**Hand-over after customer visit: cargo drone kit**

The customer runs relief flights to clinics and outposts cut off by road. Many aircraft won't come back, so they want a fixed-wing cargo drone that arrives flat as a kit and is cheap enough to lose. They will take 1,200 a year.

**Job**
- Carries 3 kg of medical stores, food or batteries, in soft packs of up to 2.4 litres. The largest rigid box is 130 × 140 × 100 mm.
- Flies 50 km one way with full load, at 50 km/h or more, along a programmed route, reporting to a tablet.
- Flies home empty without being retrimmed or ballasted.

**Limits**
- Span up to 2.2 m, so that one person can handle it beside a truck.
- Empty mass with battery up to 3 kg.
- The airframe, unassembled, fits their relief carton: 850 × 600 × 100 mm inside.
- Battery supply is 18 V nominal lithium-ion, to suit the chargers they own.

**Handling**
- Volunteers assemble it with common hand tools and glue, without jigs or measuring.
- Cargo and battery are changed without tools.
- There is no runway. It is thrown by hand, and the jerk on the cargo peaks at 3.7 g. It lands on its belly on grass or dirt.

**Loads and weather**
- 3 g in a pull-up with full load.
- In a nose-first landing of 20 g the battery must stay in place.
- Showers and wet grass.

**Money**
About €900 complete at works, with no more than €120 of that for the airframe without motor and electronics. They were firm on the second figure, because the airframe is what they lose or break most often.

The designer's answer:

**A wing that can be thrown**

I budget 2.4 kg empty, so it takes off at 5.4 kg, or 53 N. The throw sets the wing area. A span of 2.0 m and a chord of 370 mm, plus two elevons of 700 × 72 mm, give 0.84 m². With a lift coefficient of 1.0 it stalls at √(2 × 53 / (1.225 × 0.84)) = 10 m/s, which a running thrower and the motor may just reach; only a throw will show it. A 250 mm chord with the same elevons has 0.60 m² and stalls at 12 m/s, too fast for a hand.

A normal tailplane wants an arm of about 900 mm, so the fuselage would be about 300 mm longer, with more weight behind the balance point. I leave it out and build a plank: one straight wing, elevons for pitch and roll, and a fixed fin. That saves a tail and a servo. The price is a narrow range of balance.

Moulded foam is the obvious material for a cheap aircraft. But four moulded panels 48 mm thick, laid two by two, fill 96 of the carton's 100 mm and leave no room for a fuselage. Folded board lies flat, and 1,200 a year pays for steel-rule dies. I choose waxed foam-core board with kraft faces: 5 mm for fuselage, ribs, fin and elevons, and 3 mm for the wing skins. Skins of 5 mm would add 3 litres of board, most of it behind the balance point.

Each skin is one sheet folded round the leading edge and glued along the trailing edge. Flat, it is about 755 × 500 mm. Three longer panels of 667 mm would not fit the carton's 600 mm, so there are four.

**Balance with and without cargo**

I put the neutral point at 95 mm behind the leading edge. The empty aircraft balances at 83 mm, so the cargo must sit there too. The bay runs from 5 to 155 mm behind the leading edge, and 3 kg filling it moves the balance to (2.4 × 83 + 3 × 80) / 5.4 = 81 mm. A packet of batteries 90 mm long lying against the rear wall would give (2.4 × 83 + 3 × 110) / 5.4 = 98 mm, and the aircraft would be unstable. So a belt pulls short parcels to the front bulkhead, and two straps hold them down.

The motor goes in the nose for the same reason. Its 0.19 kg moved to the tail would shift the balance by about 70 mm.

The bay lies under the wing, so the wing comes off to load it. A side door would cut the wall that carries the wing. Six rubber bands between two 8 mm beech dowels hold the wing. Each pulls about 40 N and leaves its dowels steeply, so the wing is held down by 6 × 40 × 0.8 = 192 N at each end. At 3 g the lift is 159 N. It acts about 81 mm back, so the front end sees 159 × 289 / 370 = 124 N, and the bands hold 1.5 times that. Four bands would hold 128 N, which is too close: rubber slackens with age, and a front edge that lifts steepens the wing and adds lift. In a bad landing the wing lifts against the bands instead of tearing its seat.

**A spar in carton lengths**

With no relief from the wing's own weight, half of 159 N acts 0.5 m out and gives 40 N m at the centre. A carbon tube would carry it, but it costs more and still needs joints. I use an I-beam of laser-cut birch plywood, 40.9 mm high, with 3 mm caps and a 2 mm web. The caps are 18 mm wide at the centre, less a 2.2 mm slot for the web's tabs. Cap stress is 40,000 / 37.9 / 47.4 = 22 MPa, about 70% of what birch ply takes in compression along its grain.

The centre spar is 750 mm long. Its joints lie 375 mm out, away from the skin joints at 0 and 500 mm. Two 2 mm splice plates carry 15.5 N m there, at 19 MPa.

**Nose and drive**

A 13 × 6.5 inch propeller at 8,500 rpm gives about 33 N standing. Its pitch speed is 0.165 × 142 = 23 m/s, against 17 m/s at cruise. An 18 V motor of 600 rpm/V makes 0.016 N m per ampere. Climb at 20 A needs 0.32 N m and the motor is rated at 0.4. Launch at 40 A reaches its 0.6 peak for seconds. The controller and pack are good for 50 A. The motor's own two ball bearings take the thrust.

The motor's cross mount is screwed from the front into T-nuts in a 4 mm plywood firewall. Two level bearers glued to both cheeks tie the firewall to the battery stop, so the same box takes thrust forwards and the battery's 0.73 × 9.81 × 20 = 143 N in a crash. I use 145 N.

The fuselage wall is split into side and cheek. In one piece it would be about 890 mm long, and would not lie straight in an 850 mm carton.

**Elevons**

At 25 m/s and 20 degrees the hinge moment is 380 Pa × 0.050 m² × 0.072 m × 0.12 = 0.16 N m. Each servo is rated at 0.3 and stalls at 0.5. Horn and servo arm are both 20 mm, so the elevon follows the arm one to one. The rod carries 8 N in mid-travel and 10 N at the ends. Reamed eyes with 0.03 mm play at each end leave 0.06 / 20 rad, or 0.17 degrees. Tape makes the hinge, and a 45-degree bevel gives the downward travel.

**Leads**

The main current passes an arming plug outside the nose deck, so anyone can see that the aircraft is dead. It sits close behind the propeller, so the safety switch in the left side must lock the motor before a hand goes near. A power board makes separate 5 V supplies for servos and autopilot. Two stalled servos take 2.4 A of the 3 A available. Servo leads run behind the spar and drop through a hole 80 mm each side of centre, with enough slack to lift the wing and unplug them.

**Putting it together**

Three formers and the fin key into the belly, the fourth former keys into the fin, and the floor is glued on strips. The battery cradle goes in complete with firewall and front bulkhead, then sides and cheeks close round it. Slots, tabs and butting edges place walls, formers, ribs and cradle, so nobody measures them; pads and the middle strip under the floor go in by eye. Motor, avionics tray and controller follow. The wing is built round its spar, with servo plates and leads laid in before the skins close. Servos are changed from below with two screws each, and the old lead pulls the new one through the wing. The motor is changed from the front with four, once its leads are unplugged under the hatch. The battery drops through the nose hatch, slides 33 mm forward and is strapped.

**Against the brief**

- Payload: met for size. The bay is 150 mm long, 160 mm between straps and 114 mm high, 2.7 litres against 2.4, and takes the box of 130 × 140 × 100 mm. Carrying 3 kg hangs on the load tests below.
- 50 km at 50 km/h: 10 Ah at an estimated 9 A lasts 1.1 h, or 67 km at 60 km/h. To be flown. It doesn't cover the way home as well, so a charged pack must be waiting there; the customer has to be asked about that.
- Route and reporting: the route is met by autopilot and satellite receiver. Whether the telemetry radio reaches the tablet over 50 km is to be tested. Flying low it can't, being below the horizon, so a relay or satellite link has to be worked out.
- Empty return: met by calculation with a full bay, where the balance moves 2 mm. A 90 mm parcel belted forward moves it 18 mm, and whether the autopilot trims that out is to be tested. The empty margin is only 12 mm, 3% of the mean chord. This is the main weak spot, and every build gets a balance check: it is lifted on two fingertips, at a 6 mm hole in the skin under each wing half, so that nobody measures. Dense board centred 177 mm back would use up the whole margin, so a build whose tail sinks gets a fixed nose weight, counted in the 3 kg. The box holds eight zinc-plated steel plates for it, 40 × 45 × 1.5 mm and 21 g each, 168 g in all. They are taped in pairs to the slanted faces of the cheeks, centred 120 mm ahead of the leading edge, until the tail no longer sinks, and then glued. The model shows a build that needs none. The neutral point is only calculated, and has to be confirmed in flight before the dies are made with the holes at 83 mm.
- Span: met, 2.0 m.
- Mass: to be weighed on the first one. The budget is 2.4 kg, but dense board could bring it to about 2.75 kg. A nose weight 120 mm ahead of the leading edge would then add 0.35 × (177 − 83) / (120 + 83) = 0.16 kg, which makes 2.9 kg before the bulkhead is stiffened. If that and the folding propeller add more than 0.09 kg, the board must be lighter.
- Carton: met. The largest sheet is 755 × 500 mm and I estimate the stack at 45 mm.
- 18 V: met, five cells in series.
- Hand tools, no jigs: to be tested with a volunteer build. The keyed joints serve it.
- Cargo and battery without tools: met, though loading means opening the hatch, unhooking six bands and unplugging two servo leads.
- Hand launch: the rear bulkhead is braced against 110 N, 3.7 g on the cargo, and a short parcel hangs on its belt alone. I have no strength sum for either, so both need that load put on them first. The throw at full load is to be tested.
- 3 g: spar and bands meet it by calculation, even at 6 kg, where the caps see 25 MPa and the bands hold 1.4 times the load. The cargo floor and the glued joints need a proof load.
- 20 g on the battery: missed with cargo aboard, and to be drop-tested. The stop takes it by calculation, with about 5 MPa where it overhangs the lower bearer, but the glue to the cheeks is unproven, and 3 kg of cargo pushes the thin front bulkhead with 3 × 9.81 × 20 = 590 N at the same moment. As a beam between the sides it would see 590 × 194 / 8 / 53 = 270 MPa, several times what the plywood takes. It must be stiffened and braced to the sides, or the cargo can crush the pack and set it alight; ply and glue area have to be worked out for that load.
- Belly landing: to be tested for the airframe, where fibre tape takes the wear, and missed for the propeller. It reaches 96 mm below the belly, and the controller can stop it but not level it. A folding propeller of the same size must replace it, at a higher price, and the arming plug must move clear of its blades, which could swing back onto it and cut motor and servos in flight. The plug's new place has to be worked out first, with a way for both main leads past the pack that still lets the battery's plug be pushed out by hand. Stopped upright, the lower blade rests on the chin with its tip still about 15 mm below the belly; whether it survives that is to be tested. Until then propellers will break, changed with one nut.
- Showers: to be tested. Cut board edges are open, and cooling air brings damp into the nose. Before the test the edges must be taped or varnished and the circuit boards coated; the model has neither.
- Cost: not costed. Prices for every part must be set against the €900 and the firm €120 before the dies are ordered. Die-cut board, tape hinges, rubber bands and a plywood spar serve it, and tray and controller move to a new airframe.

I haven't yet put the stiffer bulkhead, folding propeller, new place for the arming plug, sealed board edges, coated circuit boards and relay or satellite link into the model that follows. All of them hold up its release.

design.py (build123d, millimetres) builds the pieces and their assembly, and ends with product, the parts list, where each made piece names the folder of its shop programs. Its other words: bodies: what moves as one, the first standing still; joins: how the copies of a body hold; joints: a tree, each at 0 in the pose drawn; holds_by: the pair that keeps a setting, or hand, or load; loops: pins that close a linkage; cables: drawn only; order: each copy with the way it comes from, and how far; show: about six seconds of the product at work; flexes: a piece that bends as the hinge; carries: the load of its use; yearly: how many are made in a year; spec: the ratings, loads, sizes and flows of such a product; drives: what moves each axis; tools: tool points with their payload; balances: it walks, flies, swims or balances. Part 1 of 3:

FILE: design.py
"""Flat-packed foam-board cargo drone: a plank wing banded onto a folded box fuselage.

The nose points to +x and the right wing to -y. The wing's leading edge is at x = 0, the belly on z = 0."""
import functools
import math

from build123d import *


# ---------------------------------------------------------------- stock
BOARD = 5  # fuselage, ribs, fin and elevons
SKIN = 3  # the thinner stock, for the wing's panels and tips and the battery's pads
PLY, THICK_PLY, FIREWALL_T = 2, 3, 4
TAPE, TAPE_W = 0.15, 48
GUARD = 0.5
SLOT_PLAY = 0.2
M3_CLEAR, M3_SUNK_HEAD = 3.4, 6.72

# ---------------------------------------------------------------- wing, measured from its leading edge and flat underside
PANEL = 500
SPAN = 4 * PANEL
CHORD = 370  # to the hinge line
WING_Z = 130
NOSE_R, NOSE_SLOPE = 10, 24
CREASE_X = -40
CREST_X, CREST_H = -132, 48
LAP, LAP_GLUE = 15, 0.2  # the skins are glued face to face along the trailing edge
EDGE_H = 2 * SKIN + LAP_GLUE
NOSE_CORNER = NOSE_R / math.tan(math.radians(NOSE_SLOPE / 2)) - NOSE_R
CREASE_H = (NOSE_CORNER - CREASE_X) * math.tan(math.radians(NOSE_SLOPE))
AEROFOIL = [(-CHORD, 0), (NOSE_CORNER, 0), (CREASE_X, CREASE_H), (CREST_X, CREST_H), (LAP - CHORD, EDGE_H), (-CHORD, EDGE_H)]
AEROFOIL_RADII = [NOSE_R - SKIN, SKIN, SKIN, SKIN]
TIP_TAB, TIP_TAB_XS = 18, (-80, -165)  # the tip ribs close the wing flush, and key into the lower skin
RIB_YS = [0, 100, -100, 290, -290, PANEL, -PANEL, 700, -700]
RIB_TONGUE = 8  # nose rib and rear rib share a slot in the spar's web
SPACER_X, SPACER_W = -329, 8  # rear edge and width
LEAD_X, LEAD_Y, LEAD_H = -180, 80, 19  # the servo leads' way behind the spar
BALANCE_X, BALANCE_Y = -83, 115  # marks in the lower skin, on which the empty aircraft is balanced

# I-beam of slotted caps on a tabbed web, at 30% of the whole chord
SPAR_X, SPAR_H = -131, 40.9
CAP_W, CAP_SPLICE_W, CAP_TIP_W = 18, 12, 8  # the caps taper with the bending moment
WEB_H = SPAR_H - 2 * THICK_PLY
CENTRE_SPAR = 750
OUTER_SPAR = (SPAN - CENTRE_SPAR) / 2 - SKIN
SPAR_TAB, SPAR_TABS, SPAR_TAB_END = 20, 5, 30
SPLICE = 120

# ---------------------------------------------------------------- elevons and their drives
ELEVON_L, ELEVON_W, ELEVON_R = 700, 72, 14
ELEVON_Y = SPAN / 2 - ELEVON_L
BEVEL_LAND, HINGE_GAP, HINGE_TAPE_W = 0.5, 0.8, 24
HINGE_X, HINGE_Z = -CHORD - HINGE_GAP, WING_Z + EDGE_H
DROOP, UP_TRAVEL = 45, 25  # the bevel lets it hang this far; flight uses 20 each way about a trim of 3 up
LINK_Y = ELEVON_Y + ELEVON_L / 2
CRANK = 20  # horn and servo arm are equal, so that they form a parallelogram
CRANK_RAKE = (DROOP - UP_TRAVEL) / 2
CRANK_ANGLE = CRANK_RAKE - DROOP
HORN_FOOT, HORN_SLOT_W = (-38, -14), PLY + SLOT_PLAY
ROD_D, ROD_L, ROD_THREAD = 2.5, 64, 13
EYE_D, PIN_PLAY = 2, 0.03  # the eyes of horn and arm are reamed: 0.17 degrees of free play in all
CLEVIS_L, CLEVIS_GAP, CLEVIS_LEG, CLEVIS_THREAD = 24, PLY + 0.4, 1.4, 10
SERVO_X = -275  # far back, for a short pushrod
SERVO_W, SERVO_L, SERVO_T, SERVO_OFFSET, LUG_T = 30, 32, 12, 8, 2
SERVO_LUGS = [(SERVO_OFFSET + side * 20, -SERVO_L / 2) for side in (1, -1)]
SPLINE_L, ARM_T, ARM_HUB = 4.5, 2, 4.5
SERVO_Y = LINK_Y - ARM_HUB - ARM_T / 2  # the case's output face
SERVO_Z = WING_Z + SKIN - LUG_T / 2  # its lugs bear on the underside of the servo plate
LINK_L = math.hypot(SERVO_X - HINGE_X, SERVO_Z - HINGE_Z)  # from pin to pin; the clevises set it 3 either way
LINK_RISE = math.degrees(math.atan2(SERVO_Z - HINGE_Z, SERVO_X - HINGE_X))
SERVO_WINDOW, SERVO_WINDOW_AT, SERVO_PLATE_LAP = (49, 43), (SERVO_OFFSET, -11.5), 8  # from the output face
SERVO_TONGUE, SERVO_RIB_Y = 24, max(RIB_YS)
T_NUT_D, SERVO_LEAD_X = 3, 16
LEAD_SOCKET, PLUG_L, PLUG_DEPTH = (7, 10.4, 16), 13, 8
WALL_SOCKET_AT = (-195, 110)

# ---------------------------------------------------------------- fuselage
HALF_W = 102
INSIDE = HALF_W - BOARD
NOSE_X, SHOULDER_X, BAY_END_X, WAIST_X, TAIL_X = 144, 76, -308, -372, -707
WAIST_W = 70
FIN_T = BOARD
PLAN = [(TAIL_X, -FIN_T / 2 - BOARD - 0.1), (WAIST_X, -WAIST_W), (BAY_END_X, -HALF_W), (SHOULDER_X, -HALF_W), (NOSE_X, -HALF_W + NOSE_X - SHOULDER_X)]
SEAM_FOOT, SEAM_TOP = 32, 1  # the slanted seam between nose and sides
CHIN_TONGUE = (12, 60)  # keys the chin into the belly
KEEL = [(TAIL_X, 52), (WAIST_X, 28), (BAY_END_X, TAPE), (SHOULDER_X, TAPE), (108, 6), (NOSE_X, 47)]
DECK_REAR = -30
NOSE_DECK = [(DECK_REAR, WING_Z + TAPE + CREASE_H * (NOSE_CORNER - DECK_REAR) / (NOSE_CORNER - CREASE_X)), (SHOULDER_X, 133), (NOSE_X, 101)]
HATCH, NOSE_TOP = NOSE_DECK[:2], NOSE_DECK[1:]  # the rear facet opens; the front one, with the lead holes, is fixed
TAIL_DECK_Z, TAIL_TOP_X = 143 - BOARD, -698
TAIL_DECK = [(TAIL_TOP_X, 100 - BOARD), (-485, TAIL_DECK_Z), (WAIST_X, TAIL_DECK_Z)]
LEAD_HOLE_X, LEAD_HOLE_Y, LEAD_HOLE, LEAD_D = 108, 28, (18, 10), 4
DOWEL_D, DOWEL_CHAMFER = 8, 1
FRONT_DOWEL, FRONT_DOWEL_L = (21, 114), 270
REAR_DOWEL, REAR_DOWEL_L = (-390, 111), 186
BAND_T, BAND_W = 1.2, 5
BAND_FRONT_Y, BAND_REAR_Y, BAND_PITCH = 105.5, 73.5, 6
BAND_TURNS = (-35, -365)  # between these the bands run askew
NOSE_GUARD_W, EDGE_GUARD_L = 30, 180

# fin
FIN_TOP, FIN_TOP_FRONT, FIN_TOP_REAR, FIN_ROOT_X = 459, -470, -631, -378
FIN_DOUBLER_TOP, FIN_DOUBLER_W = 358, 30
FIN_WINDOW = [(-684, 66), (-544, 56), (-494, 95), (-494, 124), (-684, 86)]  # inside the tail
FIN_TAB_XS, FIN_ROOT_Z = (-600, -560), 122

# cargo bay
# The empty aircraft balances at -83 and its neutral point is at -95. With 3 kg that fill the bay it balances at -81;
# a shorter parcel is belted to the front bulkhead, where it adds to the margin.
FLOOR_Z = TAPE + BOARD
DECKING_Z = FLOOR_Z + BOARD
CARGO_X, CARGO_L = -80, 150
FORMER_XS = {"front": CARGO_X + CARGO_L / 2, "cargo": CARGO_X - CARGO_L / 2 - BOARD, "bay": -300, "waist": WAIST_X - BOARD - 1, "tail": -482}  # rear faces
FORMER_H = WING_Z - FLOOR_Z - 0.5
FORMER_TAB, FORMER_TAB_Y, EAR_Z = 20, 73, 120  # tabs into the belly, under the wear strips; ears into the sides, under the wing
LEAD_NOTCH, LEAD_NOTCH_Y = (10, 12), 86
BRACE, BRACE_Y, BRACE_TAB_Z = (80, 105), 32, 60
CARGO_STRAP_XS, CARGO_STRAP_Y = (CARGO_X + 40, CARGO_X - 40), 80
CARGO_BELT_Z = 54
BEARER_W = 16
BEARER_XS = [CARGO_X + k * (CARGO_L - BEARER_W) / 2 for k in (1, 0, -1)]
STRAP_W, STRAP_T, STRAP_SLOT = 20, 1.5, (22, 3)

# battery cradle
# The pack stands on edge. It is lowered through the hatch ahead of the dowel, pushed forward between its guides and strapped to the stop, with wing and cargo in place.
FRAME_X, FRAME_L, FRAME_TOP = FORMER_XS["front"] + PLY, 73, 127
BATTERY = (44, 110, 74)
STOP_X, BATTERY_SLIDE = 107, 33
BATTERY_X = STOP_X - BATTERY[0] / 2
CRADLE_Z, CRADLE_L = 16, 80
BATTERY_Z = CRADLE_Z + PLY + SKIN
BATTERY_TOP = BATTERY_Z + BATTERY[2]
GUIDE_Y, GUIDE_RAIL_Z, GUIDE_RAMP_X, GUIDE_TOP = BATTERY[1] / 2 + 1.5, 26, 44, 88
TAB, CRADLE_TAB_XS, STOP_TAB_ZS, GUIDE_TAB_Z = 12, (42, 90), (34, 74), 16
CLIP_AT, CLIP = (68, 40), (12, 14, 7)
SHELF_X, SHELF_W = 16, 24
PAD, PAD_T, HATCH_PAD, HATCH_PAD_Y, PAD_BITE = (20, 16), 3, (20, 12), 80, 0.3  # hook-and-loop
GPS_Y = 45

# avionics
# The tray stands on the guides, against the front bulkhead, and comes out through the hatch. Places on it are down from its top edge, and to the left.
TRAY_X, TRAY_TOP, TRAY_SIZE = FRAME_X + PAD_T, 106, (84, 184)
TRAY_PADS = [(28, -82), (28, 82), (73, 0)]
SPACER_H, DAMPER = 5, 7
PCB_T = 1.6
PCB_Z = PLY + SPACER_H
PCB_TOP = PCB_Z + PCB_T
POWER_BOARD, POWER_BOARD_R, POWER_AT = (64, 72), 3, (38, -55)
POWER_HOLES = [(sx * 28, sy * 32) for sx in (1, -1) for sy in (1, -1)]
XT60_PITCH, SERVO_PITCH = 7.2, 2.54
INPUT_AT, OUTPUT_AT, LINK_AT = (12, 22), (12, -22), (-12, 30)  # on the power board
SERVO_SOCKETS = [(-27, y) for y in (-18, 0, 18)]  # right servo, throttle, left servo
PILOT_AT, PILOT_PITCH = (26, 14), 30.5
PILOT_HOLES = [(sx * PILOT_PITCH / 2, sy * PILOT_PITCH / 2) for sx in (1, -1) for sy in (1, -1)]
STACK_HOLES = [(POWER_AT[0] + x, POWER_AT[1] + y) for x, y in POWER_HOLES]
RADIO_AT, RECEIVER_AT = (68, 70), (36, 54)
SWITCH_X, SWITCH_Z, SWITCH_D, SWITCH_L = -190, 88, 8, 12  # in the left side, under the wing and far from the propeller
ESC, ESC_AT = (30, 52, 11), (53, 101)  # on the right nose frame, in the cooling air
BULLET_PITCH, BULLET_Z = 7, 5

# ---------------------------------------------------------------- propeller drive
MOTOR_X, MOTOR_Z = 138, 69
MOTOR_D, MOTOR_L, SHAFT_D = 38, 38, 5
MOTOR_HOLES = [(25 / 2 * math.cos(math.radians(a)), 25 / 2 * math.sin(math.radians(a))) for a in (45, 135, 225, 315)]  # 25 x 25 cross, M3
ADAPTER_HOLES = [(10, 0), (0, 10), (-10, 0), (0, -10)]
ADAPTER_L, ADAPTER_SEAT, DRIVE_WASHER_L, ADAPTER_STUD = 12, 8, 4, 23.5
PROP_D, PROP_PITCH, HUB_D, HUB_L = 330, 165, 20, 9  # 13 x 6.5 inch
PROP_ANGLE = -16
BLADE = [(7, 11, 6), (20, 14, 5), (38, 26, 3.8), (60, 33, 3), (85, 31, 2.5), (115, 24, 1.9), (145, 17, 1.3), (158, 13, 1), (PROP_D / 2, 9, 0.8)]  # radius, chord, thickness
MOUNT_T, MOUNT_PITCH, MOUNT_NUT_D = 3, 34, 4  # the motor's cross mount is screwed to the firewall from the front
MOUNT_HOLES = [(sx * MOUNT_PITCH / 2, sy * MOUNT_PITCH / 2) for sx in (1, -1) for sy in (1, -1)]
FIREWALL_FACE = MOTOR_X - MOUNT_T
FIREWALL_X = FIREWALL_FACE - FIREWALL_T
MOTOR_BEARER_ZS, MOTOR_BEARER_TAB_Y, PRONG_Y = (MOTOR_Z - 20, MOTOR_Z + 20), 32, 27
FIREWALL_SLOT_Y, MOTOR_LEAD_Z = 24, 14.5

LOW = (Align.CENTER, Align.CENTER, Align.MIN)
HIGH = (Align.CENTER, Align.CENTER, Align.MAX)


# ================================================================ folded board
def level(line, x):
    """The second coordinate of a polyline at x."""
    (x0, y0), (x1, y1) = next(((a, b) for a, b in zip(line, line[1:]) if min(a[0], b[0]) <= x <= max(a[0], b[0])), line[-2:])
    return y0 + (y1 - y0) * (x - x0) / (x1 - x0)


def between(line, x0, x1):
    """The stretch of a polyline from x0 to x1."""
    return [(x0, level(line, x0)), *(p for p in line if x0 < p[0] < x1), (x1, level(line, x1))]


def headings(line):
    return [math.atan2(b[1] - a[1], b[0] - a[0]) for a, b in zip(line, line[1:])]


def turns(line):
    """The angle of each fold, positive to the left."""
    ways = headings(line)
    return [math.remainder(b - a, math.tau) for a, b in zip(ways, ways[1:])]


def inset(line, depth):
    """A polyline moved to its left."""
    ways, bends = headings(line), [0, *turns(line), 0]
    return [(x - depth * math.sin(w + t / 2) / math.cos(t / 2), y + depth * math.cos(w + t / 2) / math.cos(t / 2)) for (x, y), w, t in zip(line, [ways[0], *ways], bends)]


def fold_line(line, thickness, depth=0.0, radii=None):
    """The layer at a depth in a board that lies left of the line. Folds have an inside radius of one thickness"""
    radii = [r + thickness - depth if t > 0 else r + depth for r, t in zip(radii or [thickness] * len(line), turns(line))]
    return FilletPolyline(*inset(line, depth), radius=radii) if radii else Line(*inset(line, depth))


def folded(plane, line, thickness, outline):
    """A board that is folded along a line in the plane, and cut square to its faces along the outline, which is seen from the side or from above."""
    with BuildLine(plane.offset(-SPAN / 2)) as section:
        fold_line(line, thickness)
    cutter = Solid.extrude(outline.face().moved(Pos(outline.face().normal_at() * -SPAN / 2)), outline.face().normal_at() * SPAN)
    facets = []
    for edge in section.wire().order_edges():
        along = edge.tangent_at(0.5)
        along *= math.copysign(1, along.dot(plane.x_dir))
        for face in (Face.extrude(edge, plane.z_dir * SPAN) & cutter).faces():
            facets.append(Solid.thicken(face, math.copysign(thickness, face.normal_at().dot(plane.z_dir.cross(along)))))
    return facets


def plan_view(depth, x0, x1):
    """The fuselage seen from above, at a depth under its outside."""
    with BuildSketch() as plan:
        with BuildLine():
            right = fold_line(PLAN, BOARD, depth)
            mirror(right, Plane.XZ)
            for x, y in (inset(PLAN, depth)[0], inset(PLAN, depth)[-1]):
                Line((x, y), (x, -y))
        make_face()
        with Locations(((x0 + x1) / 2, 0)):
            Rectangle(x1 - x0, 3 * HALF_W, mode=Mode.INTERSECT)
    return plan.sketch


def inside_at(x):
    """Half the clear width of the fuselage."""
    return -level(inset(PLAN, BOARD), x)


def mirrored(part):
    with BuildPart() as left:
        add(mirror(part, Plane.XZ, mode=Mode.PRIVATE))
    return left.part


def belt(wheels):
    """A closed line drawn taut round circles (x, y, radius): anticlockwise where the radius is positive."""
    spans = []
    for (x0, y0, r0), (x1, y1, r1) in zip(wheels, wheels[1:] + wheels[:1]):
        way = math.atan2(y1 - y0, x1 - x0) - math.asin((r1 - r0) / math.hypot(x1 - x0, y1 - y0))
        out = Vector(math.sin(way), -math.cos(way))
        spans.append(Line(Vector(x0, y0) + out * r0, Vector(x1, y1) + out * r1))
    for before, after in zip(spans, spans[1:] + spans[:1]):
        TangentArc(before @ 1, after @ 0, tangent=before % 1)


# ================================================================ wing
@functools.cache
def aerofoil(depth):
    """The wing's section at a depth under the outside of the skin, as far back as the rear spacer."""
    line = [(SPACER_X, 0), *AEROFOIL[1:4], (SPACER_X, level(AEROFOIL[2:], SPACER_X))]
    with BuildSketch() as section:
        with BuildLine():
            fold_line(line, SKIN, depth, AEROFOIL_RADII)
            Line(inset(line, depth)[0], inset(line, depth)[-1])
        make_face()
    return section.sketch


def wing_layer(line, top, bottom):
    """The section of what lies between two depths of the wing skin, along a stretch of the aerofoil."""
    with BuildSketch() as section:
        with BuildLine():
            for depth in (top, bottom):
                fold_line(line, SKIN, depth, AEROFOIL_RADII)
            for end in (0, -1):
                Line(inset(line, top)[end], inset(line, bottom)[end])
        make_face()
    return section.sketch


@functools.cache
def make_right_inner_panel():
    with BuildPart() as panel:
        with BuildSketch(Plane.XZ):
            add(wing_layer(AEROFOIL, 0, SKIN))
        extrude(amount=PANEL)
        with BuildSketch():
            with Locations((LEAD_X, -LEAD_Y)):
                Circle(7)  # passes the servo plug
            with Locations((BALANCE_X, -BALANCE_Y)):
                Circle(3)  # a fingertip finds it
        extrude(amount=SKIN, mode=Mode.SUBTRACT)
    return panel.part


def make_left_inner_panel():
    return mirrored(make_right_inner_panel())


@functools.cache
def make_right_outer_panel():
    x, y = SERVO_WINDOW_AT
    with BuildPart() as panel:
        with BuildSketch(Plane.XZ):
            add(wing_layer(AEROFOIL, 0, SKIN))
        extrude(amount=PANEL)
        with BuildSketch():
            with Locations((SERVO_X + x, PANEL - SERVO_Y - y)):
                RectangleRounded(*SERVO_WINDOW, 2)  # servo window
            with Locations([(tab, -PANEL) for tab in TIP_TAB_XS]):
                Rectangle(TIP_TAB + SLOT_PLAY, 2 * SKIN)
        extrude(amount=SKIN, mode=Mode.SUBTRACT)
    return panel.part


def make_left_outer_panel():
    return mirrored(make_right_outer_panel())


def make_joint_tape():
    end = LAP - CHORD + 5
    with BuildPart() as tape:
        with BuildSketch(Plane.XZ):
            add(wing_layer([*AEROFOIL[:4], (end, level(AEROFOIL[2:], end))], -TAPE, 0))
        extrude(amount=TAPE_W / 2, both=True)
    return tape.part


NOSE_GUARD = [(-NOSE_R - 5, 0), AEROFOIL[1], (DECK_REAR + 10, level(AEROFOIL[1:], DECK_REAR + 10))]


def make_nose_guard():  # keeps the bands from denting the leading edge
    with BuildPart() as guard:
        with BuildSketch(Plane.XZ):
            add(wing_layer(NOSE_GUARD, -GUARD, 0))
        extrude(amount=NOSE_GUARD_W / 2, both=True)
    return guard.part


def make_edge_guard():  # spreads the bands' pull over the trailing edge
    with BuildPart() as guard:
        with BuildSketch():
            RectangleRounded(LAP - 1, EDGE_GUARD_L, 1, align=(Align.MIN, Align.CENTER))
        extrude(amount=PLY)
    return guard.part


def rib(x0, x1, tongue):
    """The room in the wing from x0 to x1, less the spar. Its tongue fills the upper (1) or lower (-1) half of a slot in the web."""
    with BuildSketch() as outline:
        add(aerofoil(SKIN))
        with Locations((x0, 0)):
            Rectangle(x1 - x0, CREST_H, align=Align.MIN, mode=Mode.INTERSECT)
        with Locations((SPAR_X, SKIN + THICK_PLY - CREST_H / 2), (SPAR_X, SKIN + THICK_PLY + WEB_H + CREST_H / 2)):
            Rectangle(CAP_W, CREST_H, mode=Mode.SUBTRACT)
        with Locations((SPAR_X, SKIN + SPAR_H / 2 + tongue * RIB_TONGUE / 2)):
            Rectangle(PLY, RIB_TONGUE)
    return outline.sketch


def make_nose_rib():
    with BuildPart() as part:
        extrude(rib(SPAR_X + PLY / 2, 0, 1), BOARD)
        with BuildSketch(), Locations((-78, 20)):
            SlotOverall(76, 18)
        extrude(amount=BOARD, mode=Mode.SUBTRACT)
    return part.part


def make_rear_rib():
    with BuildPart() as part:
        extrude(rib(SPACER_X + SPACER_W, SPAR_X - PLY / 2, -1), BOARD)
        with BuildSketch():
            with Locations((LEAD_X + 3, LEAD_H)):
                SlotOverall(56, 16)  # way for the servo lead
                with Locations((-52, -5)):
                    SlotOverall(36, 10)
            with Locations((SERVO_X + SERVO_OFFSET, SKIN)):
                Rectangle(SERVO_TONGUE + SLOT_PLAY, 2 * THICK_PLY)  # takes the servo plate's tongue
        extrude(amount=BOARD, mode=Mode.SUBTRACT)
    return part.part


def make_tip_rib():
    with BuildPart() as part:
        with BuildSketch():
            add(aerofoil(SKIN))
            with Locations((SPACER_X, 0)):
                Rectangle(CHORD, CREST_H, align=Align.MIN, mode=Mode.INTERSECT)
            with Locations([(x, SKIN) for x in TIP_TAB_XS]):
                Rectangle(TIP_TAB, 2 * SKIN)
        extrude(amount=SKIN)
    return part.part


SPACER_L = (SPAN / 2 - SKIN) / 2


def make_rear_spacer():
    with BuildPart() as strip:
        Box(SPACER_W, SPACER_L, BOARD, align=(Align.MIN, Align.CENTER, Align.MIN))
    return strip.part


def tab_places(length):
    pitch = (length - 2 * SPAR_TAB_END) / (SPAR_TABS - 1)
    return [SPAR_TAB_END + k * pitch for k in range(SPAR_TABS)]


def spar_cap(length, *widths):
    """Its widths stand at equal steps along it."""
    edge = [(length * k / (len(widths) - 1), width / 2) for k, width in enumerate(widths)]
    with BuildPart() as cap:
        with BuildSketch():
            Polygon(*((x, -y) for x, y in edge), *edge[::-1], align=None)
            with Locations([(x, 0) for x in tab_places(length)]):
                Rectangle(SPAR_TAB + SLOT_PLAY, PLY + SLOT_PLAY, mode=Mode.SUBTRACT)
        extrude(amount=THICK_PLY)
    return cap.part


def spar_web(y0, y1, solid_bays=0):
    """The web from y0 to y1 of the span: a slot at each rib, and lightening holes between, but not under the splices."""
    ribs = sorted(y - y0 for y in RIB_YS if y0 < y < y1)
    ends = [0, *ribs, y1 - y0]
    with BuildPart() as web:
        with BuildSketch():
            Rectangle(y1 - y0, WEB_H, align=(Align.MIN, Align.CENTER))
            with Locations([(x, 0) for x in tab_places(y1 - y0)]):
                Rectangle(SPAR_TAB, SPAR_H - 1)
            with Locations([(x, 0) for x in ribs]):
                Rectangle(BOARD + SLOT_PLAY, 2 * RIB_TONGUE + SLOT_PLAY, mode=Mode.SUBTRACT)
            for start, end in [(a + BOARD / 2, b - BOARD / 2) for a, b in zip(ends, ends[1:]) if b - a > 90][solid_bays:]:
                count = round((end - start) / 60)
                with Locations(((start + end) / 2, 0)), GridLocations((end - start) / count, 0, count, 1):
                    SlotOverall((end - start) / count - 12, 22, mode=Mode.SUBTRACT)
        extrude(amount=PLY)
    return web.part


def make_centre_cap():
    return spar_cap(CENTRE_SPAR, CAP_SPLICE_W, CAP_W, CAP_W, CAP_SPLICE_W)


def make_outer_cap():
    return spar_cap(OUTER_SPAR, CAP_SPLICE_W, CAP_TIP_W)


def make_centre_web():
    return spar_web(-CENTRE_SPAR / 2, CENTRE_SPAR / 2)


def make_outer_web():
    return spar_web(CENTRE_SPAR / 2, CENTRE_SPAR / 2 + OUTER_SPAR, solid_bays=1)


def make_spar_splice():
    with BuildPart() as splice:
        with BuildSketch():
            RectangleRounded(SPLICE, WEB_H, 2)
            with GridLocations(SPLICE / 2 + 6, 0, 2, 1):
                SlotOverall(38, 16, mode=Mode.SUBTRACT)
        extrude(amount=PLY)
    return splice.part


def band(front_y, rear_y, lift=0.0):
    """A rubber ring as it lies stretched between both dowels, with its two strands over the wing. lift: it passes over another band."""
    gap = 0.1
    stack = 2 * BAND_T + gap
    folds = [(x, WING_Z + z, 2 * SKIN) for x, z in inset(AEROFOIL, 2 * SKIN)[2:4]]
    crossing = BAND_TURNS[0] + (BAND_TURNS[1] - BAND_TURNS[0]) * BAND_FRONT_Y / (BAND_FRONT_Y + BAND_REAR_Y)
    over = WING_Z + level([AEROFOIL[3], (-CHORD, EDGE_H + PLY)], crossing) + lift
    rests = [(-NOSE_R, WING_Z + NOSE_R, NOSE_R + GUARD), *folds, *([(crossing, over - 10, 10)] if lift else []), (0.7 - CHORD, HINGE_Z + PLY - 1, 1.25)]
    with BuildPart() as ring:
        with BuildSketch(Plane.XZ):
            for hook, upper, lower, mode in ((BAND_T, stack, 0, Mode.ADD), (0, BAND_T + gap, BAND_T, Mode.SUBTRACT)):
                with BuildLine():
                    belt([(*FRONT_DOWEL, DOWEL_D / 2 + hook), *((x, z, r + upper) for x, z, r in rests), (*REAR_DOWEL, DOWEL_D / 2 + hook), *((x, z, -r - lower) for x, z, r in rests[::-1])])
                make_face(mode=mode)
        extrude(amount=2 * HALF_W, both=True)
        course = [(FRONT_DOWEL[0] + 10, front_y), (BAND_TURNS[0], front_y), (BAND_TURNS[1], rear_y), (REAR_DOWEL[0] - 10, rear_y)]
        with BuildSketch():
            Polygon(*inset(course, -BAND_W / 2), *inset(course, BAND_W / 2)[::-1], align=None)
        extrude(amount=2 * WING_Z, mode=Mode.INTERSECT)
    return ring.part


def make_right_band():
    return band(-BAND_FRONT_Y - BAND_PITCH, -BAND_REAR_Y - BAND_PITCH)


def make_left_band():
    return band(BAND_FRONT_Y + BAND_PITCH, BAND_REAR_Y + BAND_PITCH)


def make_lower_cross_band():
    return band(BAND_FRONT_Y, -BAND_REAR_Y)


def make_upper_cross_band():
    return band(-BAND_FRONT_Y, BAND_REAR_Y, lift=3.1)


# ================================================================ elevons, from the inboard end of the hinge line
@functools.cache
def make_right_elevon():  # with its kraft faces it twists 1 degree from horn to end under 0.16 N m
    with BuildPart() as elevon:
        with BuildSketch() as blank:
            Rectangle(ELEVON_W, ELEVON_L, align=Align.MAX)
            fillet(blank.vertices().group_by(Axis.X)[0].sort_by(Axis.Y)[0], ELEVON_R)
            with Locations((sum(HORN_FOOT) / 2, ELEVON_Y - LINK_Y)):
                SlotOverall(HORN_FOOT[1] - HORN_FOOT[0] + HORN_SLOT_W, HORN_SLOT_W, mode=Mode.SUBTRACT)  # slot for the horn
        extrude(amount=-BOARD)
        chamfer(elevon.edges().group_by(Axis.X)[-1].sort_by(Axis.Z)[0], BOARD - BEVEL_LAND)
    return elevon.part


def make_left_elevon():
    return mirrored(make_right_elevon())


def make_hinge_tape():
    leaf = HINGE_TAPE_W / 2
    line = [(-leaf * math.cos(math.radians(DROOP)), -leaf * math.sin(math.radians(DROOP))), (0, 0), (leaf, 0)]
    with BuildPart() as tape:
        with BuildSketch(Plane.XZ):
            Polygon(*line, *inset(line, TAPE)[::-1], align=None)
        extrude(amount=ELEVON_L / 2, both=True)
    return tape.part


HORN_EYE = (-CRANK * math.sin(math.radians(CRANK_RAKE)), -CRANK * math.cos(math.radians(CRANK_RAKE)))


def make_horn():
    rear, front = HORN_FOOT
    x, y = HORN_EYE
    foot = -BOARD - PLY
    with BuildPart() as horn:
        with BuildSketch() as outline:
            Polygon((front, 0), (rear, 0), (rear, foot), (rear - 10, foot), (rear - 10, foot - 2), (x + 5.5, y - 6.5), (x + 3.5, y + 3), (front + 6, foot), (front, foot), align=None)
            fillet(outline.vertices().sort_by(Axis.Y)[0], 3.5)
            with Locations(HORN_EYE):
                Circle(EYE_D / 2, mode=Mode.SUBTRACT)
        extrude(amount=PLY)
    return horn.part


def make_horn_plate():  # spreads the servo's stall torque over the board
    rear, front = HORN_FOOT
    with BuildPart() as plate:
        with BuildSketch(), Locations(((rear + front) / 2, 0)):
            with Locations((-2, 0)):
                RectangleRounded(front - rear + 20, 36, 8)
            Rectangle(front - rear + SLOT_PLAY, HORN_SLOT_W, mode=Mode.SUBTRACT)
        extrude(amount=PLY)
    return plate.part


def make_servo_plate():  # keyed into a rib, and glued to the lower skin before the panel is folded shut; the servo goes in from below
    with BuildPart() as plate:
        with BuildSketch():
            with Locations(SERVO_WINDOW_AT):
                RectangleRounded(*(size + 2 * SERVO_PLATE_LAP for size in SERVO_WINDOW), 12)
            with Locations((SERVO_OFFSET, 0)):
                Rectangle(SERVO_TONGUE, SERVO_RIB_Y + BOARD / 2 - SERVO_Y, align=(Align.CENTER, Align.MIN))
            with Locations((SERVO_OFFSET, -SERVO_L / 2)):
                Rectangle(SERVO_W + 2 * SLOT_PLAY, SERVO_L + 2 * SLOT_PLAY, mode=Mode.SUBTRACT)
            Rectangle(12, 20, mode=Mode.SUBTRACT)  # for the arm's hub
            with Locations((SERVO_LEAD_X, -SERVO_L)):
                Rectangle(8, 12, mode=Mode.SUBTRACT)  # for the lead
            with Locations(SERVO_LUGS):
                Circle(T_NUT_D / 2, mode=Mode.SUBTRACT)
        extrude(amount=THICK_PLY)
    return plate.part


def make_servo_case():
    with BuildPart() as case:
        with Locations((SERVO_OFFSET, -SERVO_L / 2)):
            Box(SERVO_W, SERVO_L, SERVO_T)
        fillet(case.edges().filter_by(Axis.Y), 1)
        with BuildSketch():
            with Locations((SERVO_OFFSET, -SERVO_L / 2)):
                SlotCenterToCenter(SERVO_LUGS[0][0] - SERVO_LUGS[1][0], 7)
            with Locations(SERVO_LUGS):
                Circle(2.2 / 2, mode=Mode.SUBTRACT)
        extrude(amount=LUG_T / 2, both=True)
        with Locations(Plane.XZ):
            Cylinder(6.06 / 2, 6, align=LOW, mode=Mode.SUBTRACT)
    return case.part


def spline():
    """The usual 25-tooth servo spline, 5.9 across."""
    return Polygon([Vector(2.95 if k % 2 else 2.7, 0).rotate(Axis.Z, k * 360 / 50) for k in range(50)], align=None)


def make_servo_shaft():
    with BuildPart() as shaft:
        Cylinder(6 / 2, 5.9, align=HIGH)
        with BuildSketch():
            spline()
        extrude(amount=SPLINE_L)
        with Locations((0, 0, SPLINE_L)):
            Cylinder(2.5 / 2, 6, align=HIGH, mode=Mode.SUBTRACT)
    return shaft.part


def make_servo_arm():
    with BuildPart() as arm:
        with BuildSketch(Plane.XY.offset(0.5)):
            Circle(4.5)
        extrude(amount=ARM_HUB + ARM_T - 0.5)
        with BuildSketch(Plane.XY.offset(ARM_HUB)):
            Polygon((0, -4), (CRANK, -2.5), (CRANK, 2.5), (0, 4), align=None)
            with Locations((CRANK, 0)):
                Circle(2.5)
                Circle(EYE_D / 2, mode=Mode.SUBTRACT)
        extrude(amount=ARM_T)
        with BuildSketch():
            spline()
        extrude(amount=SPLINE_L, mode=Mode.SUBTRACT)
        Cylinder(2.7 / 2, ARM_HUB + ARM_T, align=LOW, mode=Mode.SUBTRACT)
    return arm.part


def make_pushrod():  # hard wire, M2.5 at both ends
    with BuildPart() as rod:
        with BuildSketch(Plane.YZ):
            Circle(ROD_D / 2)
        extrude(amount=ROD_L / 2, both=True)
    return rod.part


def make_clevis():  # its pin is part of one leg, and snaps into the other
    with BuildPart() as clevis:
        with BuildSketch(Plane.XZ), Locations((7, 0)):
            SlotOverall(20, 6)
        extrude(amount=CLEVIS_GAP / 2 + CLEVIS_LEG, both=True)
        with Locations(Plane.YZ.offset(CLEVIS_L)):
            Cylinder(2.5, CLEVIS_THREAD, align=HIGH)
            Cylinder(ROD_D / 2, CLEVIS_THREAD, align=HIGH, mode=Mode.SUBTRACT)
        Box(24, CLEVIS_GAP, 7, mode=Mode.SUBTRACT)
        with Locations(Plane.XZ):
            Cylinder((EYE_D - PIN_PLAY) / 2, CLEVIS_GAP + CLEVIS_LEG)
    return clevis.part


# ================================================================ fuselage shell
SIDE_FOLDS = between(PLAN, TAIL_X, SEAM_FOOT)
CHEEK_FOLDS = between(PLAN, SEAM_TOP, NOSE_X)
BELLY_FOLDS = between(KEEL, TAIL_X + 6, SEAM_FOOT)
CHIN_FOLDS = between(KEEL, SEAM_FOOT - CHIN_TONGUE[0], NOSE_X - 4)
TAIL_WALL = Plane((REAR_DOWEL[0], -inside_at(REAR_DOWEL[0]), REAR_DOWEL[1]), x_dir=(WAIST_X - TAIL_X, PLAN[1][1] - PLAN[0][1], 0), z_dir=(PLAN[0][1] - PLAN[1][1], WAIST_X - TAIL_X, 0))
TAIL_TAPER = -math.tan(headings(PLAN)[0])
SKEW_HOLE = (DOWEL_D + 1.4, DOWEL_D + SLOT_PLAY)  # the rear dowel passes the tapered wall at a slant


@functools.cache
def make_right_side():
    with BuildSketch(Plane.XZ) as outline:
        Polygon(*KEEL[:2], (BAY_END_X, 0), (SEAM_FOOT, 0), (SEAM_TOP, WING_Z), (WAIST_X, WING_Z), *TAIL_DECK[::-1], align=None)
        with Locations([(FORMER_XS[name] + BOARD / 2, EAR_Z) for name in ("cargo", "bay")]):
            Rectangle(BOARD + SLOT_PLAY, WING_Z, align=(Align.CENTER, Align.MIN), mode=Mode.SUBTRACT)  # for the formers' ears
    with BuildPart() as side:
        add(folded(Plane.XY, SIDE_FOLDS, BOARD, outline.sketch))
        with BuildSketch(TAIL_WALL), Locations((BOARD / 2 * TAIL_TAPER, 0)):
            SlotOverall(*SKEW_HOLE)
        extrude(amount=-BOARD, mode=Mode.SUBTRACT)
    return side.part


def make_left_side():
    with BuildPart() as side:
        add(mirrored(make_right_side()))
        with BuildSketch(Plane.XZ.offset(-HALF_W)), Locations((SWITCH_X, SWITCH_Z)):
            Circle((SWITCH_D + 0.1) / 2)  # for the safety switch
        extrude(amount=BOARD, mode=Mode.SUBTRACT)
    return side.part


@functools.cache
def make_right_cheek():
    with BuildSketch(Plane.XZ) as outline:
        Polygon((SEAM_FOOT, 0), (SHOULDER_X, 0), *KEEL[-2:], *between(NOSE_DECK, SEAM_TOP, NOSE_X)[::-1], (SEAM_TOP, WING_Z), align=None)
        with Locations(FRONT_DOWEL):
            Circle((DOWEL_D + SLOT_PLAY) / 2, mode=Mode.SUBTRACT)
    with BuildPart() as cheek:
        add(folded(Plane.XY, CHEEK_FOLDS, BOARD, outline.sketch))
    return cheek.part


def make_left_cheek():
    return mirrored(make_right_cheek())


def make_belly():
    slant = 4 * SLOT_PLAY  # upright tabs pass the rising tail at a slant
    with BuildSketch() as outline:
        add(plan_view(BOARD, BELLY_FOLDS[0][0], SEAM_FOOT))
        with Locations(((BAY_END_X + WAIST_X) / 2, 0)), GridLocations(0, 30, 1, 3):
            SlotOverall(36, 12, mode=Mode.SUBTRACT)  # the cooling air leaves here
        with Locations([(FORMER_XS[name] + BOARD / 2, side * FORMER_TAB_Y) for name in ("cargo", "bay") for side in (1, -1)]):
            Rectangle(BOARD + SLOT_PLAY, FORMER_TAB + SLOT_PLAY, mode=Mode.SUBTRACT)
        with Locations((FORMER_XS["tail"] + BOARD / 2, 0)):
            Rectangle(BOARD + slant, FORMER_TAB + SLOT_PLAY, mode=Mode.SUBTRACT)
        with Locations((sum(FIN_TAB_XS) / 2, 0)):
            Rectangle(FIN_TAB_XS[1] - FIN_TAB_XS[0] + slant, FIN_T + SLOT_PLAY, mode=Mode.SUBTRACT)
        with Locations((SEAM_FOOT, 0)):
            Rectangle(2 * CHIN_TONGUE[0], CHIN_TONGUE[1] + SLOT_PLAY, mode=Mode.SUBTRACT)
    with BuildPart() as belly:
        add(folded(Plane.XZ, BELLY_FOLDS, BOARD, outline.sketch))
    return belly.part


def make_chin():
    with BuildSketch() as outline:
        add(plan_view(BOARD, SEAM_FOOT, CHIN_FOLDS[-1][0]))
        with Locations((SEAM_FOOT, 0)):
            Rectangle(2 * CHIN_TONGUE[0], CHIN_TONGUE[1])
    with BuildPart() as chin:
        add(folded(Plane.XZ, CHIN_FOLDS, BOARD, outline.sketch))
    return chin.part


def under_deck(x):
    """The underside of the hatch or the nose deck at x."""
    return Plane(Location((x, 0, level(NOSE_DECK, x)), (0, -math.degrees(headings(NOSE_DECK)[x > SHOULDER_X]), 0)))


BROW = under_deck(LEAD_HOLE_X)
HATCH_HINGE, HATCH_OPEN = inset(NOSE_DECK, BOARD)[1], 120


def make_nose_deck():
    with BuildPart() as deck:
        add(folded(Plane.XZ, NOSE_TOP, BOARD, plan_view(0, SHOULDER_X, NOSE_X)))
        with BuildSketch(BROW), GridLocations(0, 2 * LEAD_HOLE_Y, 1, 2):
            RectangleRounded(*LEAD_HOLE, 2)  # each passes an XT60 plug, which is pushed up through it from the hatch
        extrude(amount=BOARD, mode=Mode.SUBTRACT)
    return deck.part


def make_hatch():  # no lead passes through it
    with BuildPart() as hatch:
        add(folded(Plane.XZ, HATCH, BOARD, plan_view(0, DECK_REAR, SHOULDER_X)))
    return hatch.part


@functools.cache
def make_right_tail_deck():
    with BuildSketch() as outline:
        add(plan_view(0, TAIL_TOP_X, WAIST_X))
        with Locations((0, -FIN_T / 2)):
            Rectangle(-2 * TAIL_X, HALF_W, align=(Align.CENTER, Align.MIN), mode=Mode.SUBTRACT)
    with BuildPart() as deck:
        add(folded(Plane.XZ, TAIL_DECK, BOARD, outline.sketch))
    return deck.part


def make_left_tail_deck():
    return mirrored(make_right_tail_deck())


def make_hatch_tape():  # clear; it hinges the hatch to the nose deck
    leaf, (rear, front) = TAPE_W / 2, headings(NOSE_DECK)
    line = [(-leaf * math.cos(rear), -leaf * math.sin(rear)), (0, 0), (leaf * math.cos(front), leaf * math.sin(front))]
    with BuildPart() as tape:
        with BuildSketch(Plane.XZ):
            Polygon(*line, *inset(line, TAPE)[::-1], align=None)
        extrude(amount=HALF_W - leaf, both=True)
    return tape.part


def make_hatch_pad():  # one half of a hook-and-loop catch
    with BuildPart() as pad:
        Box(*HATCH_PAD, (PAD_T + PAD_BITE) / 2, align=LOW)
    return pad.part


def make_wear_strip():
    with BuildPart() as strip:
        Box(SHOULDER_X - BAY_END_X - 8, TAPE_W, TAPE, align=LOW)
    return strip.part


def dowel(length):
    with BuildPart() as part:
        Cylinder(DOWEL_D / 2, length)
        chamfer(part.edges().filter_by(GeomType.CIRCLE), DOWEL_CHAMFER)
    return part.part


def make_front_dowel():
    return dowel(FRONT_DOWEL_L)


def make_rear_dowel():
    return dowel(REAR_DOWEL_L)


def make_dowel_doubler():
    with BuildPart() as plate:
        with BuildSketch():
            with Locations((-5, 0)):
                RectangleRounded(32, 50, 4)
            with Locations((-PLY / 2 * TAIL_TAPER, 0)):
                SlotOverall(DOWEL_D + 0.8, DOWEL_D + SLOT_PLAY, mode=Mode.SUBTRACT)
        extrude(amount=PLY)
    return plate.part


# ================================================================ fin
BELLY_INSIDE = inset(KEEL, BOARD)
FIN_EDGE = [(FIN_ROOT_X, TAIL_DECK_Z + BOARD), (FIN_TOP_FRONT, FIN_TOP)]
FIN_HEEL = [(-540, level(BELLY_INSIDE, -540)), (-440, FIN_ROOT_Z)]  # its root clears the rear dowel


def make_fin():
    keel = [(x, level(line, x)) for x, line in zip((TAIL_X + 1, FIN_TAB_XS[0], *FIN_TAB_XS, FIN_TAB_XS[1]), (BELLY_INSIDE, BELLY_INSIDE, KEEL, KEEL, BELLY_INSIDE))]
    with BuildPart() as fin:
        with BuildSketch() as outline:
            Polygon(*keel, *FIN_HEEL, (FIN_ROOT_X, FIN_ROOT_Z), *FIN_EDGE, (FIN_TOP_REAR, FIN_TOP), align=None)
            fillet(outline.vertices().group_by(Axis.Y)[-1], 12)
            with Locations((FIN_ROOT_X, FIN_ROOT_Z)):
                Rectangle(BOARD, FIN_EDGE[0][1] - FIN_ROOT_Z, align=Align.MIN)  # keys the waist former
            Polygon(*FIN_WINDOW, align=None, mode=Mode.SUBTRACT)
        extrude(amount=FIN_T)
    return fin.part


def make_fin_doubler():  # stiffens the leading edge, on the right side
    root, head = FIN_EDGE[0], (level([(z, x) for x, z in FIN_EDGE], FIN_DOUBLER_TOP), FIN_DOUBLER_TOP)
    with BuildPart() as doubler:
        with BuildSketch():
            Polygon(root, head, *((x - FIN_DOUBLER_W, z) for x, z in (head, root)), align=None)
        extrude(amount=BOARD)
    return doubler.part


# ================================================================ inside of the fuselage
def former(half, height, corner):
    """A bulkhead whose cut corners leave room for glue."""
    with BuildSketch() as outline:
        Rectangle(2 * half, height, align=(Align.CENTER, Align.MIN))
        chamfer(outline.vertices(), corner)
    return outline.sketch


def keyed_former():
    """A bulkhead with two tabs for the belly and an ear for each side."""
    with BuildSketch() as outline:
        add(former(INSIDE, FORMER_H, 8))
        with GridLocations(2 * FORMER_TAB_Y, 0, 2, 1):
            Rectangle(FORMER_TAB, 2 * BOARD)
        with Locations((0, EAR_Z - FLOOR_Z)):
            Rectangle(2 * HALF_W, FLOOR_Z + FORMER_H - EAR_Z, align=(Align.CENTER, Align.MIN))
    return outline.sketch


def make_front_bulkhead():  # keeps the cargo out of the nose and anchors its belt
    with BuildPart() as wall:
        with BuildSketch():
            add(former(INSIDE, FORMER_H, 3))
            with Locations((0, FORMER_H)), GridLocations(2 * LEAD_NOTCH_Y, 0, 2, 1):
                Rectangle(LEAD_NOTCH[0], 2 * LEAD_NOTCH[1], mode=Mode.SUBTRACT)
            with Locations((0, CARGO_BELT_Z - FLOOR_Z)), GridLocations(2 * CARGO_STRAP_Y + STRAP_SLOT[1], 0, 2, 1):
                RectangleRounded(*STRAP_SLOT, 1, rotation=90, mode=Mode.SUBTRACT)
            with Locations((0, GUIDE_TAB_Z - FLOOR_Z)), GridLocations(2 * GUIDE_Y + PLY, 0, 2, 1):
                Rectangle(PLY + SLOT_PLAY, TAB + SLOT_PLAY, mode=Mode.SUBTRACT)
            with Locations((0, 83)), GridLocations(50, 0, 3, 1):
                RectangleRounded(40, 44, 10, mode=Mode.SUBTRACT)
            with Locations((0, 30)), GridLocations(86, 0, 2, 1):
                SlotOverall(54, 16, mode=Mode.SUBTRACT)
        extrude(amount=PLY)
    return wall.part


def make_cargo_bulkhead():  # stops the cargo at launch
    with BuildPart() as wall:
        with BuildSketch():
            add(keyed_former())
            with Locations((0, FORMER_H)), GridLocations(2 * LEAD_NOTCH_Y, 0, 2, 1):
                Rectangle(LEAD_NOTCH[0], 2 * LEAD_NOTCH[1], mode=Mode.SUBTRACT)
            with Locations((0, BRACE_TAB_Z)), GridLocations(2 * BRACE_Y, 0, 2, 1):
                Rectangle(BOARD + SLOT_PLAY, FORMER_TAB + SLOT_PLAY, mode=Mode.SUBTRACT)
            with Locations((0, FORMER_H)):
                SlotOverall(44, 24, mode=Mode.SUBTRACT)  # cooling air
            with Locations((0, BRACE_TAB_Z)), GridLocations(4.5 * BRACE_Y, 0, 2, 1):
                SlotOverall(50, 14, rotation=90, mode=Mode.SUBTRACT)
        extrude(amount=BOARD)
    return wall.part


def make_bulkhead_brace():
    length, height = BRACE
    with BuildPart() as brace:
        with BuildSketch():
            Polygon((0, 0), (0, height), (-8, height), (-length, 8), (-length, 0), align=None)
            with Locations((0, BRACE_TAB_Z)):
                Rectangle(2 * BOARD, FORMER_TAB)
        extrude(amount=BOARD)
    return brace.part


def make_bay_former():
    rim = 16
    with BuildPart() as ring:
        with BuildSketch():
            add(keyed_former())
            with Locations((0, 10)):
                add(former(INSIDE - rim, FORMER_H - rim - 10, 18), mode=Mode.SUBTRACT)
        extrude(amount=BOARD)
    return ring.part


def former_foot(name):
    return level(BELLY_INSIDE, FORMER_XS[name])


def make_waist_former():
    half, height = inside_at(FORMER_XS["waist"]), TAIL_DECK_Z - former_foot("waist")
    with BuildPart() as plate:
        with BuildSketch():
            add(former(half, height, 8))
            with Locations((0, 14)):
                add(former(half - 16, height - 56, 12), mode=Mode.SUBTRACT)
            with Locations((0, FIN_ROOT_Z - former_foot("waist"))):
                Rectangle(FIN_T, TAIL_DECK_Z, align=(Align.CENTER, Align.MIN), mode=Mode.SUBTRACT)
        extrude(amount=BOARD)
    return plate.part


def make_tail_former():
    x, foot = FORMER_XS["tail"], former_foot("tail")
    with BuildPart() as plate:
        with BuildSketch():
            add(former(inside_at(x), TAIL_DECK_Z - foot, 8))
            Rectangle(FORMER_TAB, 2 * BOARD)
            with Locations((0, level(FIN_HEEL, x) - foot)):
                Rectangle(FIN_T, TAIL_DECK_Z, align=(Align.CENTER, Align.MIN), mode=Mode.SUBTRACT)
            with Locations((0, (TAIL_DECK_Z - foot) / 2)), GridLocations(inside_at(x) + FIN_T / 2, 0, 2, 1):
                SlotOverall(68, 18, rotation=90, mode=Mode.SUBTRACT)
        extrude(amount=BOARD)
    return plate.part


def make_floor_bearer():
    with BuildPart() as strip:
        Box(BEARER_W, 2 * INSIDE, BOARD, align=LOW)
    return strip.part


def make_cargo_floor():  # lies between the bulkheads, and sets their distance
    with BuildPart() as floor:
        with BuildSketch():
            with Locations((CARGO_X, 0)):
                Rectangle(CARGO_L, 2 * INSIDE)
            with Locations([(x, side * (CARGO_STRAP_Y + BOARD / 2)) for x in CARGO_STRAP_XS for side in (1, -1)]):
                RectangleRounded(STRAP_SLOT[0], BOARD, 1, mode=Mode.SUBTRACT)
        extrude(amount=BOARD)
    return floor.part

def strap(width, height):
    with BuildPart() as loop:
        with BuildSketch(Plane.YZ), Locations((0, height / 2)):
            RectangleRounded(width + 2 * STRAP_T, height + 2 * STRAP_T, STRAP_T)
            Rectangle(width, height, mode=Mode.SUBTRACT)
        extrude(amount=STRAP_W / 2, both=True)
    return loop.part


def make_cargo_strap():  # holds the cargo down; drawn tight on the empty floor
    return strap(2 * CARGO_STRAP_Y, BOARD)


def make_cargo_belt():  # goes round the cargo's sides and back, and pulls it forward; drawn tight on the bulkhead
    return strap(2 * CARGO_STRAP_Y, PLY)


def make_battery_strap():  # runs fore and aft round pack and stop. It stays in the cradle, and is closed over the pack's top rear edge, under the hatch
    return strap(BATTERY[0] + THICK_PLY, BATTERY[2])


SHELF = under_deck(SHELF_X).offset(-PAD_T - BOARD)


def make_nose_frame():  # doubles the wall at the front dowel, bridges the seam and seats the antenna shelf
    with BuildPart() as frame:
        with BuildSketch():
            with Locations((FRAME_X, FLOOR_Z)):
                RectangleRounded(FRAME_L, FRAME_TOP - FLOOR_Z, 3, align=Align.MIN)
            with Locations(Location((SHELF.origin.X, SHELF.origin.Z), math.degrees(headings(HATCH)[0]))):
                with Locations((2, BOARD)):
                    Rectangle(SHELF_W + 4, 26, align=(Align.CENTER, Align.MAX))
                Rectangle(SHELF_W + SLOT_PLAY, 2 * BOARD, align=(Align.CENTER, Align.MIN), mode=Mode.SUBTRACT)
            with Locations(FRONT_DOWEL):
                Circle((DOWEL_D + SLOT_PLAY) / 2, mode=Mode.SUBTRACT)
            with Locations((FRAME_X + FRAME_L / 2, 42)):
                RectangleRounded(FRAME_L - 22, 52, 10, mode=Mode.SUBTRACT)
        extrude(amount=PLY)
    return frame.part


def make_battery_guide():  # a keel on belly and chin: it carries the pack, and leads the motor's loads back to the bulkhead
    with BuildPart() as guide:
        with BuildSketch():
            Polygon(*between(BELLY_INSIDE, FRAME_X, STOP_X - 4), (STOP_X, CRADLE_Z), (STOP_X, GUIDE_TOP), (STOP_X - 10, GUIDE_TOP), (GUIDE_RAMP_X, GUIDE_RAIL_Z), (FRAME_X, GUIDE_RAIL_Z), align=None)
            with Locations((FRAME_X, GUIDE_TAB_Z)):
                Rectangle(2 * PLY, TAB)
            with Locations([(STOP_X, z) for z in STOP_TAB_ZS]):
                Rectangle(2 * THICK_PLY, TAB)
            with Locations([(x, CRADLE_Z + PLY / 2) for x in CRADLE_TAB_XS]):
                Rectangle(TAB + SLOT_PLAY, PLY + SLOT_PLAY, mode=Mode.SUBTRACT)
            with Locations((STOP_X - 16, 48)):
                SlotOverall(36, 14, rotation=90, mode=Mode.SUBTRACT)
        extrude(amount=PLY)
    return guide.part


def make_battery_tray():
    with BuildPart() as plate:
        with BuildSketch():
            with Locations([(x, 0) for x in CRADLE_TAB_XS]):
                Rectangle(TAB, 2 * (GUIDE_Y + PLY))
            with Locations((STOP_X - CRADLE_L / 2, 0)):
                Rectangle(CRADLE_L, 2 * GUIDE_Y)
                with GridLocations(0, GUIDE_Y, 1, 2):
                    SlotOverall(CRADLE_L - 20, 24, mode=Mode.SUBTRACT)
        extrude(amount=PLY)
    return plate.part


BATTERY_PAD_W = GUIDE_Y - STRAP_SLOT[0] / 2


def make_battery_pad():  # runs the whole length of the pack's slide; the strap lies between the two
    with BuildPart() as pad:
        with BuildSketch():
            RectangleRounded(CRADLE_L, BATTERY_PAD_W, 3)
        extrude(amount=SKIN)
    return pad.part


def make_battery_stop():  # a flat wall between the pack and the motor's screws, as large as the pack's face
    half = inside_at(STOP_X + THICK_PLY)
    with BuildPart() as stop:
        with BuildSketch():
            with Locations((0, CRADLE_Z)):
                RectangleRounded(2 * half, BATTERY_TOP - CRADLE_Z, 3, align=(Align.CENTER, Align.MIN))
            with Locations((0, BATTERY_Z)):
                Rectangle(STRAP_SLOT[0], BATTERY_Z, align=(Align.CENTER, Align.MAX), mode=Mode.SUBTRACT)
            with Locations([(side * half, z) for side in (1, -1) for z in STOP_TAB_ZS]):
                Rectangle(2 * (half - GUIDE_Y), TAB + SLOT_PLAY, mode=Mode.SUBTRACT)
            with Locations([(side * MOTOR_BEARER_TAB_Y, z) for side in (1, -1) for z in MOTOR_BEARER_ZS]):
                Rectangle(TAB + SLOT_PLAY, THICK_PLY + SLOT_PLAY, mode=Mode.SUBTRACT)
            with Locations((0, MOTOR_Z), (0, 33)), GridLocations(76, 0, 2, 1):
                Circle(10, mode=Mode.SUBTRACT)  # cooling air
        extrude(amount=THICK_PLY)
    return stop.part


def make_avionics_tray():
    with BuildPart() as plate:
        with BuildSketch():
            RectangleRounded(*TRAY_SIZE, 4, align=(Align.MIN, Align.CENTER))
            with Locations([(TRAY_TOP - GUIDE_RAIL_Z, side * (GUIDE_Y + PLY / 2)) for side in (1, -1)]):
                Rectangle(TRAY_SIZE[0], PLY + 2 * SLOT_PLAY, align=(Align.MIN, Align.CENTER), mode=Mode.SUBTRACT)
            with Locations(STACK_HOLES):
                Circle(M3_CLEAR / 2, mode=Mode.SUBTRACT)
            with Locations((POWER_AT[0], POWER_AT[1] + 5)):
                RectangleRounded(48, 44, 8, mode=Mode.SUBTRACT)
            with Locations(PILOT_AT):
                Circle(12, mode=Mode.SUBTRACT)
            with Locations((64, 29)):
                RectangleRounded(22, 32, 8, mode=Mode.SUBTRACT)
            with Locations((15, 54)):
                SlotOverall(32, 14, rotation=90, mode=Mode.SUBTRACT)
        extrude(amount=PLY)
    return plate.part


def make_motor_bearer():  # lies level, so that its edges are glued flat to both cheeks; its prongs hold the firewall
    rear = STOP_X + THICK_PLY
    with BuildPart() as bearer:
        with BuildSketch():
            add(plan_view(BOARD, rear, FIREWALL_FACE))
            with Locations((rear, 0)), GridLocations(0, 2 * MOTOR_BEARER_TAB_Y, 1, 2):
                Rectangle(2 * THICK_PLY, TAB)
            with Locations((rear, 0)):
                Rectangle(2 * STRAP_SLOT[1], STRAP_SLOT[0], mode=Mode.SUBTRACT)
            with Locations((FIREWALL_FACE, 0)):
                RectangleRounded(30, 2 * PRONG_Y, 6, mode=Mode.SUBTRACT)  # passes the cooling air and the motor's leads
        extrude(amount=THICK_PLY)
    return bearer.part


def make_firewall():
    half, low, high = inside_at(FIREWALL_FACE), level(BELLY_INSIDE, FIREWALL_FACE) - MOTOR_Z, level(NOSE_DECK, FIREWALL_FACE) - MOTOR_Z
    with BuildPart() as wall:
        with BuildSketch():
            with Locations((0, (low + high) / 2)):
                RectangleRounded(2 * half, high - low, 1)
            Circle(5, mode=Mode.SUBTRACT)  # clears the shaft's end
            with Locations(MOUNT_HOLES):
                Circle(MOUNT_NUT_D / 2, mode=Mode.SUBTRACT)
            with Locations([(side * half, z - MOTOR_Z) for side in (1, -1) for z in MOTOR_BEARER_ZS]):
                Rectangle(2 * (half - PRONG_Y), THICK_PLY + SLOT_PLAY, mode=Mode.SUBTRACT)
            with GridLocations(2 * FIREWALL_SLOT_Y, 0, 2, 1):
                SlotOverall(20, 10, rotation=90, mode=Mode.SUBTRACT)  # cooling air
            with Locations((0, MOTOR_LEAD_Z)):
                SlotOverall(13, 6, mode=Mode.SUBTRACT)  # passes the motor's bullet plugs
        extrude(amount=FIREWALL_T)
    return wall.part


def make_antenna_shelf():  # carries the hatch's catches, and under it antenna and compass, away from the motor leads
    with BuildPart() as shelf:
        Box(SHELF_W, 2 * INSIDE, BOARD, align=LOW)
    return shelf.part


def make_mounting_pad():  # hook and loop halves, pressed together: what it holds can be moved to a fresh airframe
    with BuildPart() as pad:
        Box(*PAD, PAD_T, align=LOW)
    return pad.part


def make_damping_pad():  # on four of them the autopilot swings at about 30 Hz, a third of the propeller's cruising speed
    with BuildPart() as pad:
        Box(DAMPER, DAMPER, SPACER_H, align=LOW)
    return pad.part


def make_lead_clip():  # takes a pull on the arming link off the soldered leads; drawn shut
    with BuildPart() as clip:
        with BuildSketch(Plane.YZ), Locations((0, CLIP[2] / 2)):
            RectangleRounded(*CLIP[1:], 1)
            SlotCenterToCenter(LEAD_D, LEAD_D, mode=Mode.SUBTRACT)
        extrude(amount=CLIP[0] / 2, both=True)
    return clip.part


# ================================================================ propeller drive, along z from the firewall
def make_motor_mount():
    with BuildPart() as mount:
        with BuildSketch():
            Circle(10)
            with PolarLocations(0, 2, 45, 180):
                SlotCenterToCenter(MOUNT_PITCH * math.sqrt(2), 10)
            Circle(5, mode=Mode.SUBTRACT)
            with Locations(MOUNT_HOLES):
                Circle(M3_CLEAR / 2, mode=Mode.SUBTRACT)
        extrude(amount=MOUNT_T)
        with Locations(Plane.XY.reverse()), Locations(MOTOR_HOLES):
            CounterSinkHole(M3_CLEAR / 2, M3_SUNK_HEAD / 2, counter_sink_angle=90)
    return mount.part


def make_motor_stator():
    with BuildPart() as stator:
        Cylinder(17.5, 5.5, align=LOW)
        chamfer(stator.edges().filter_by(GeomType.CIRCLE).sort_by(Axis.Z)[0], 1)
        Cylinder(7.5, MOTOR_L - 5.2, align=LOW)  # holds the two ball bearings
        with BuildSketch(Plane.XY.offset(9)):  # twelve wound teeth
            Circle(10)
            with PolarLocations(12, 12):
                Rectangle(5, 3.6)
            with PolarLocations(14.5, 12):
                Rectangle(1.5, 6)
        extrude(amount=21)
        Cylinder((SHAFT_D + 0.06) / 2, MOTOR_L, align=LOW, mode=Mode.SUBTRACT)
        with Locations(MOTOR_HOLES):
            Cylinder(3 / 2, 5.5, align=LOW, mode=Mode.SUBTRACT)
    return stator.part
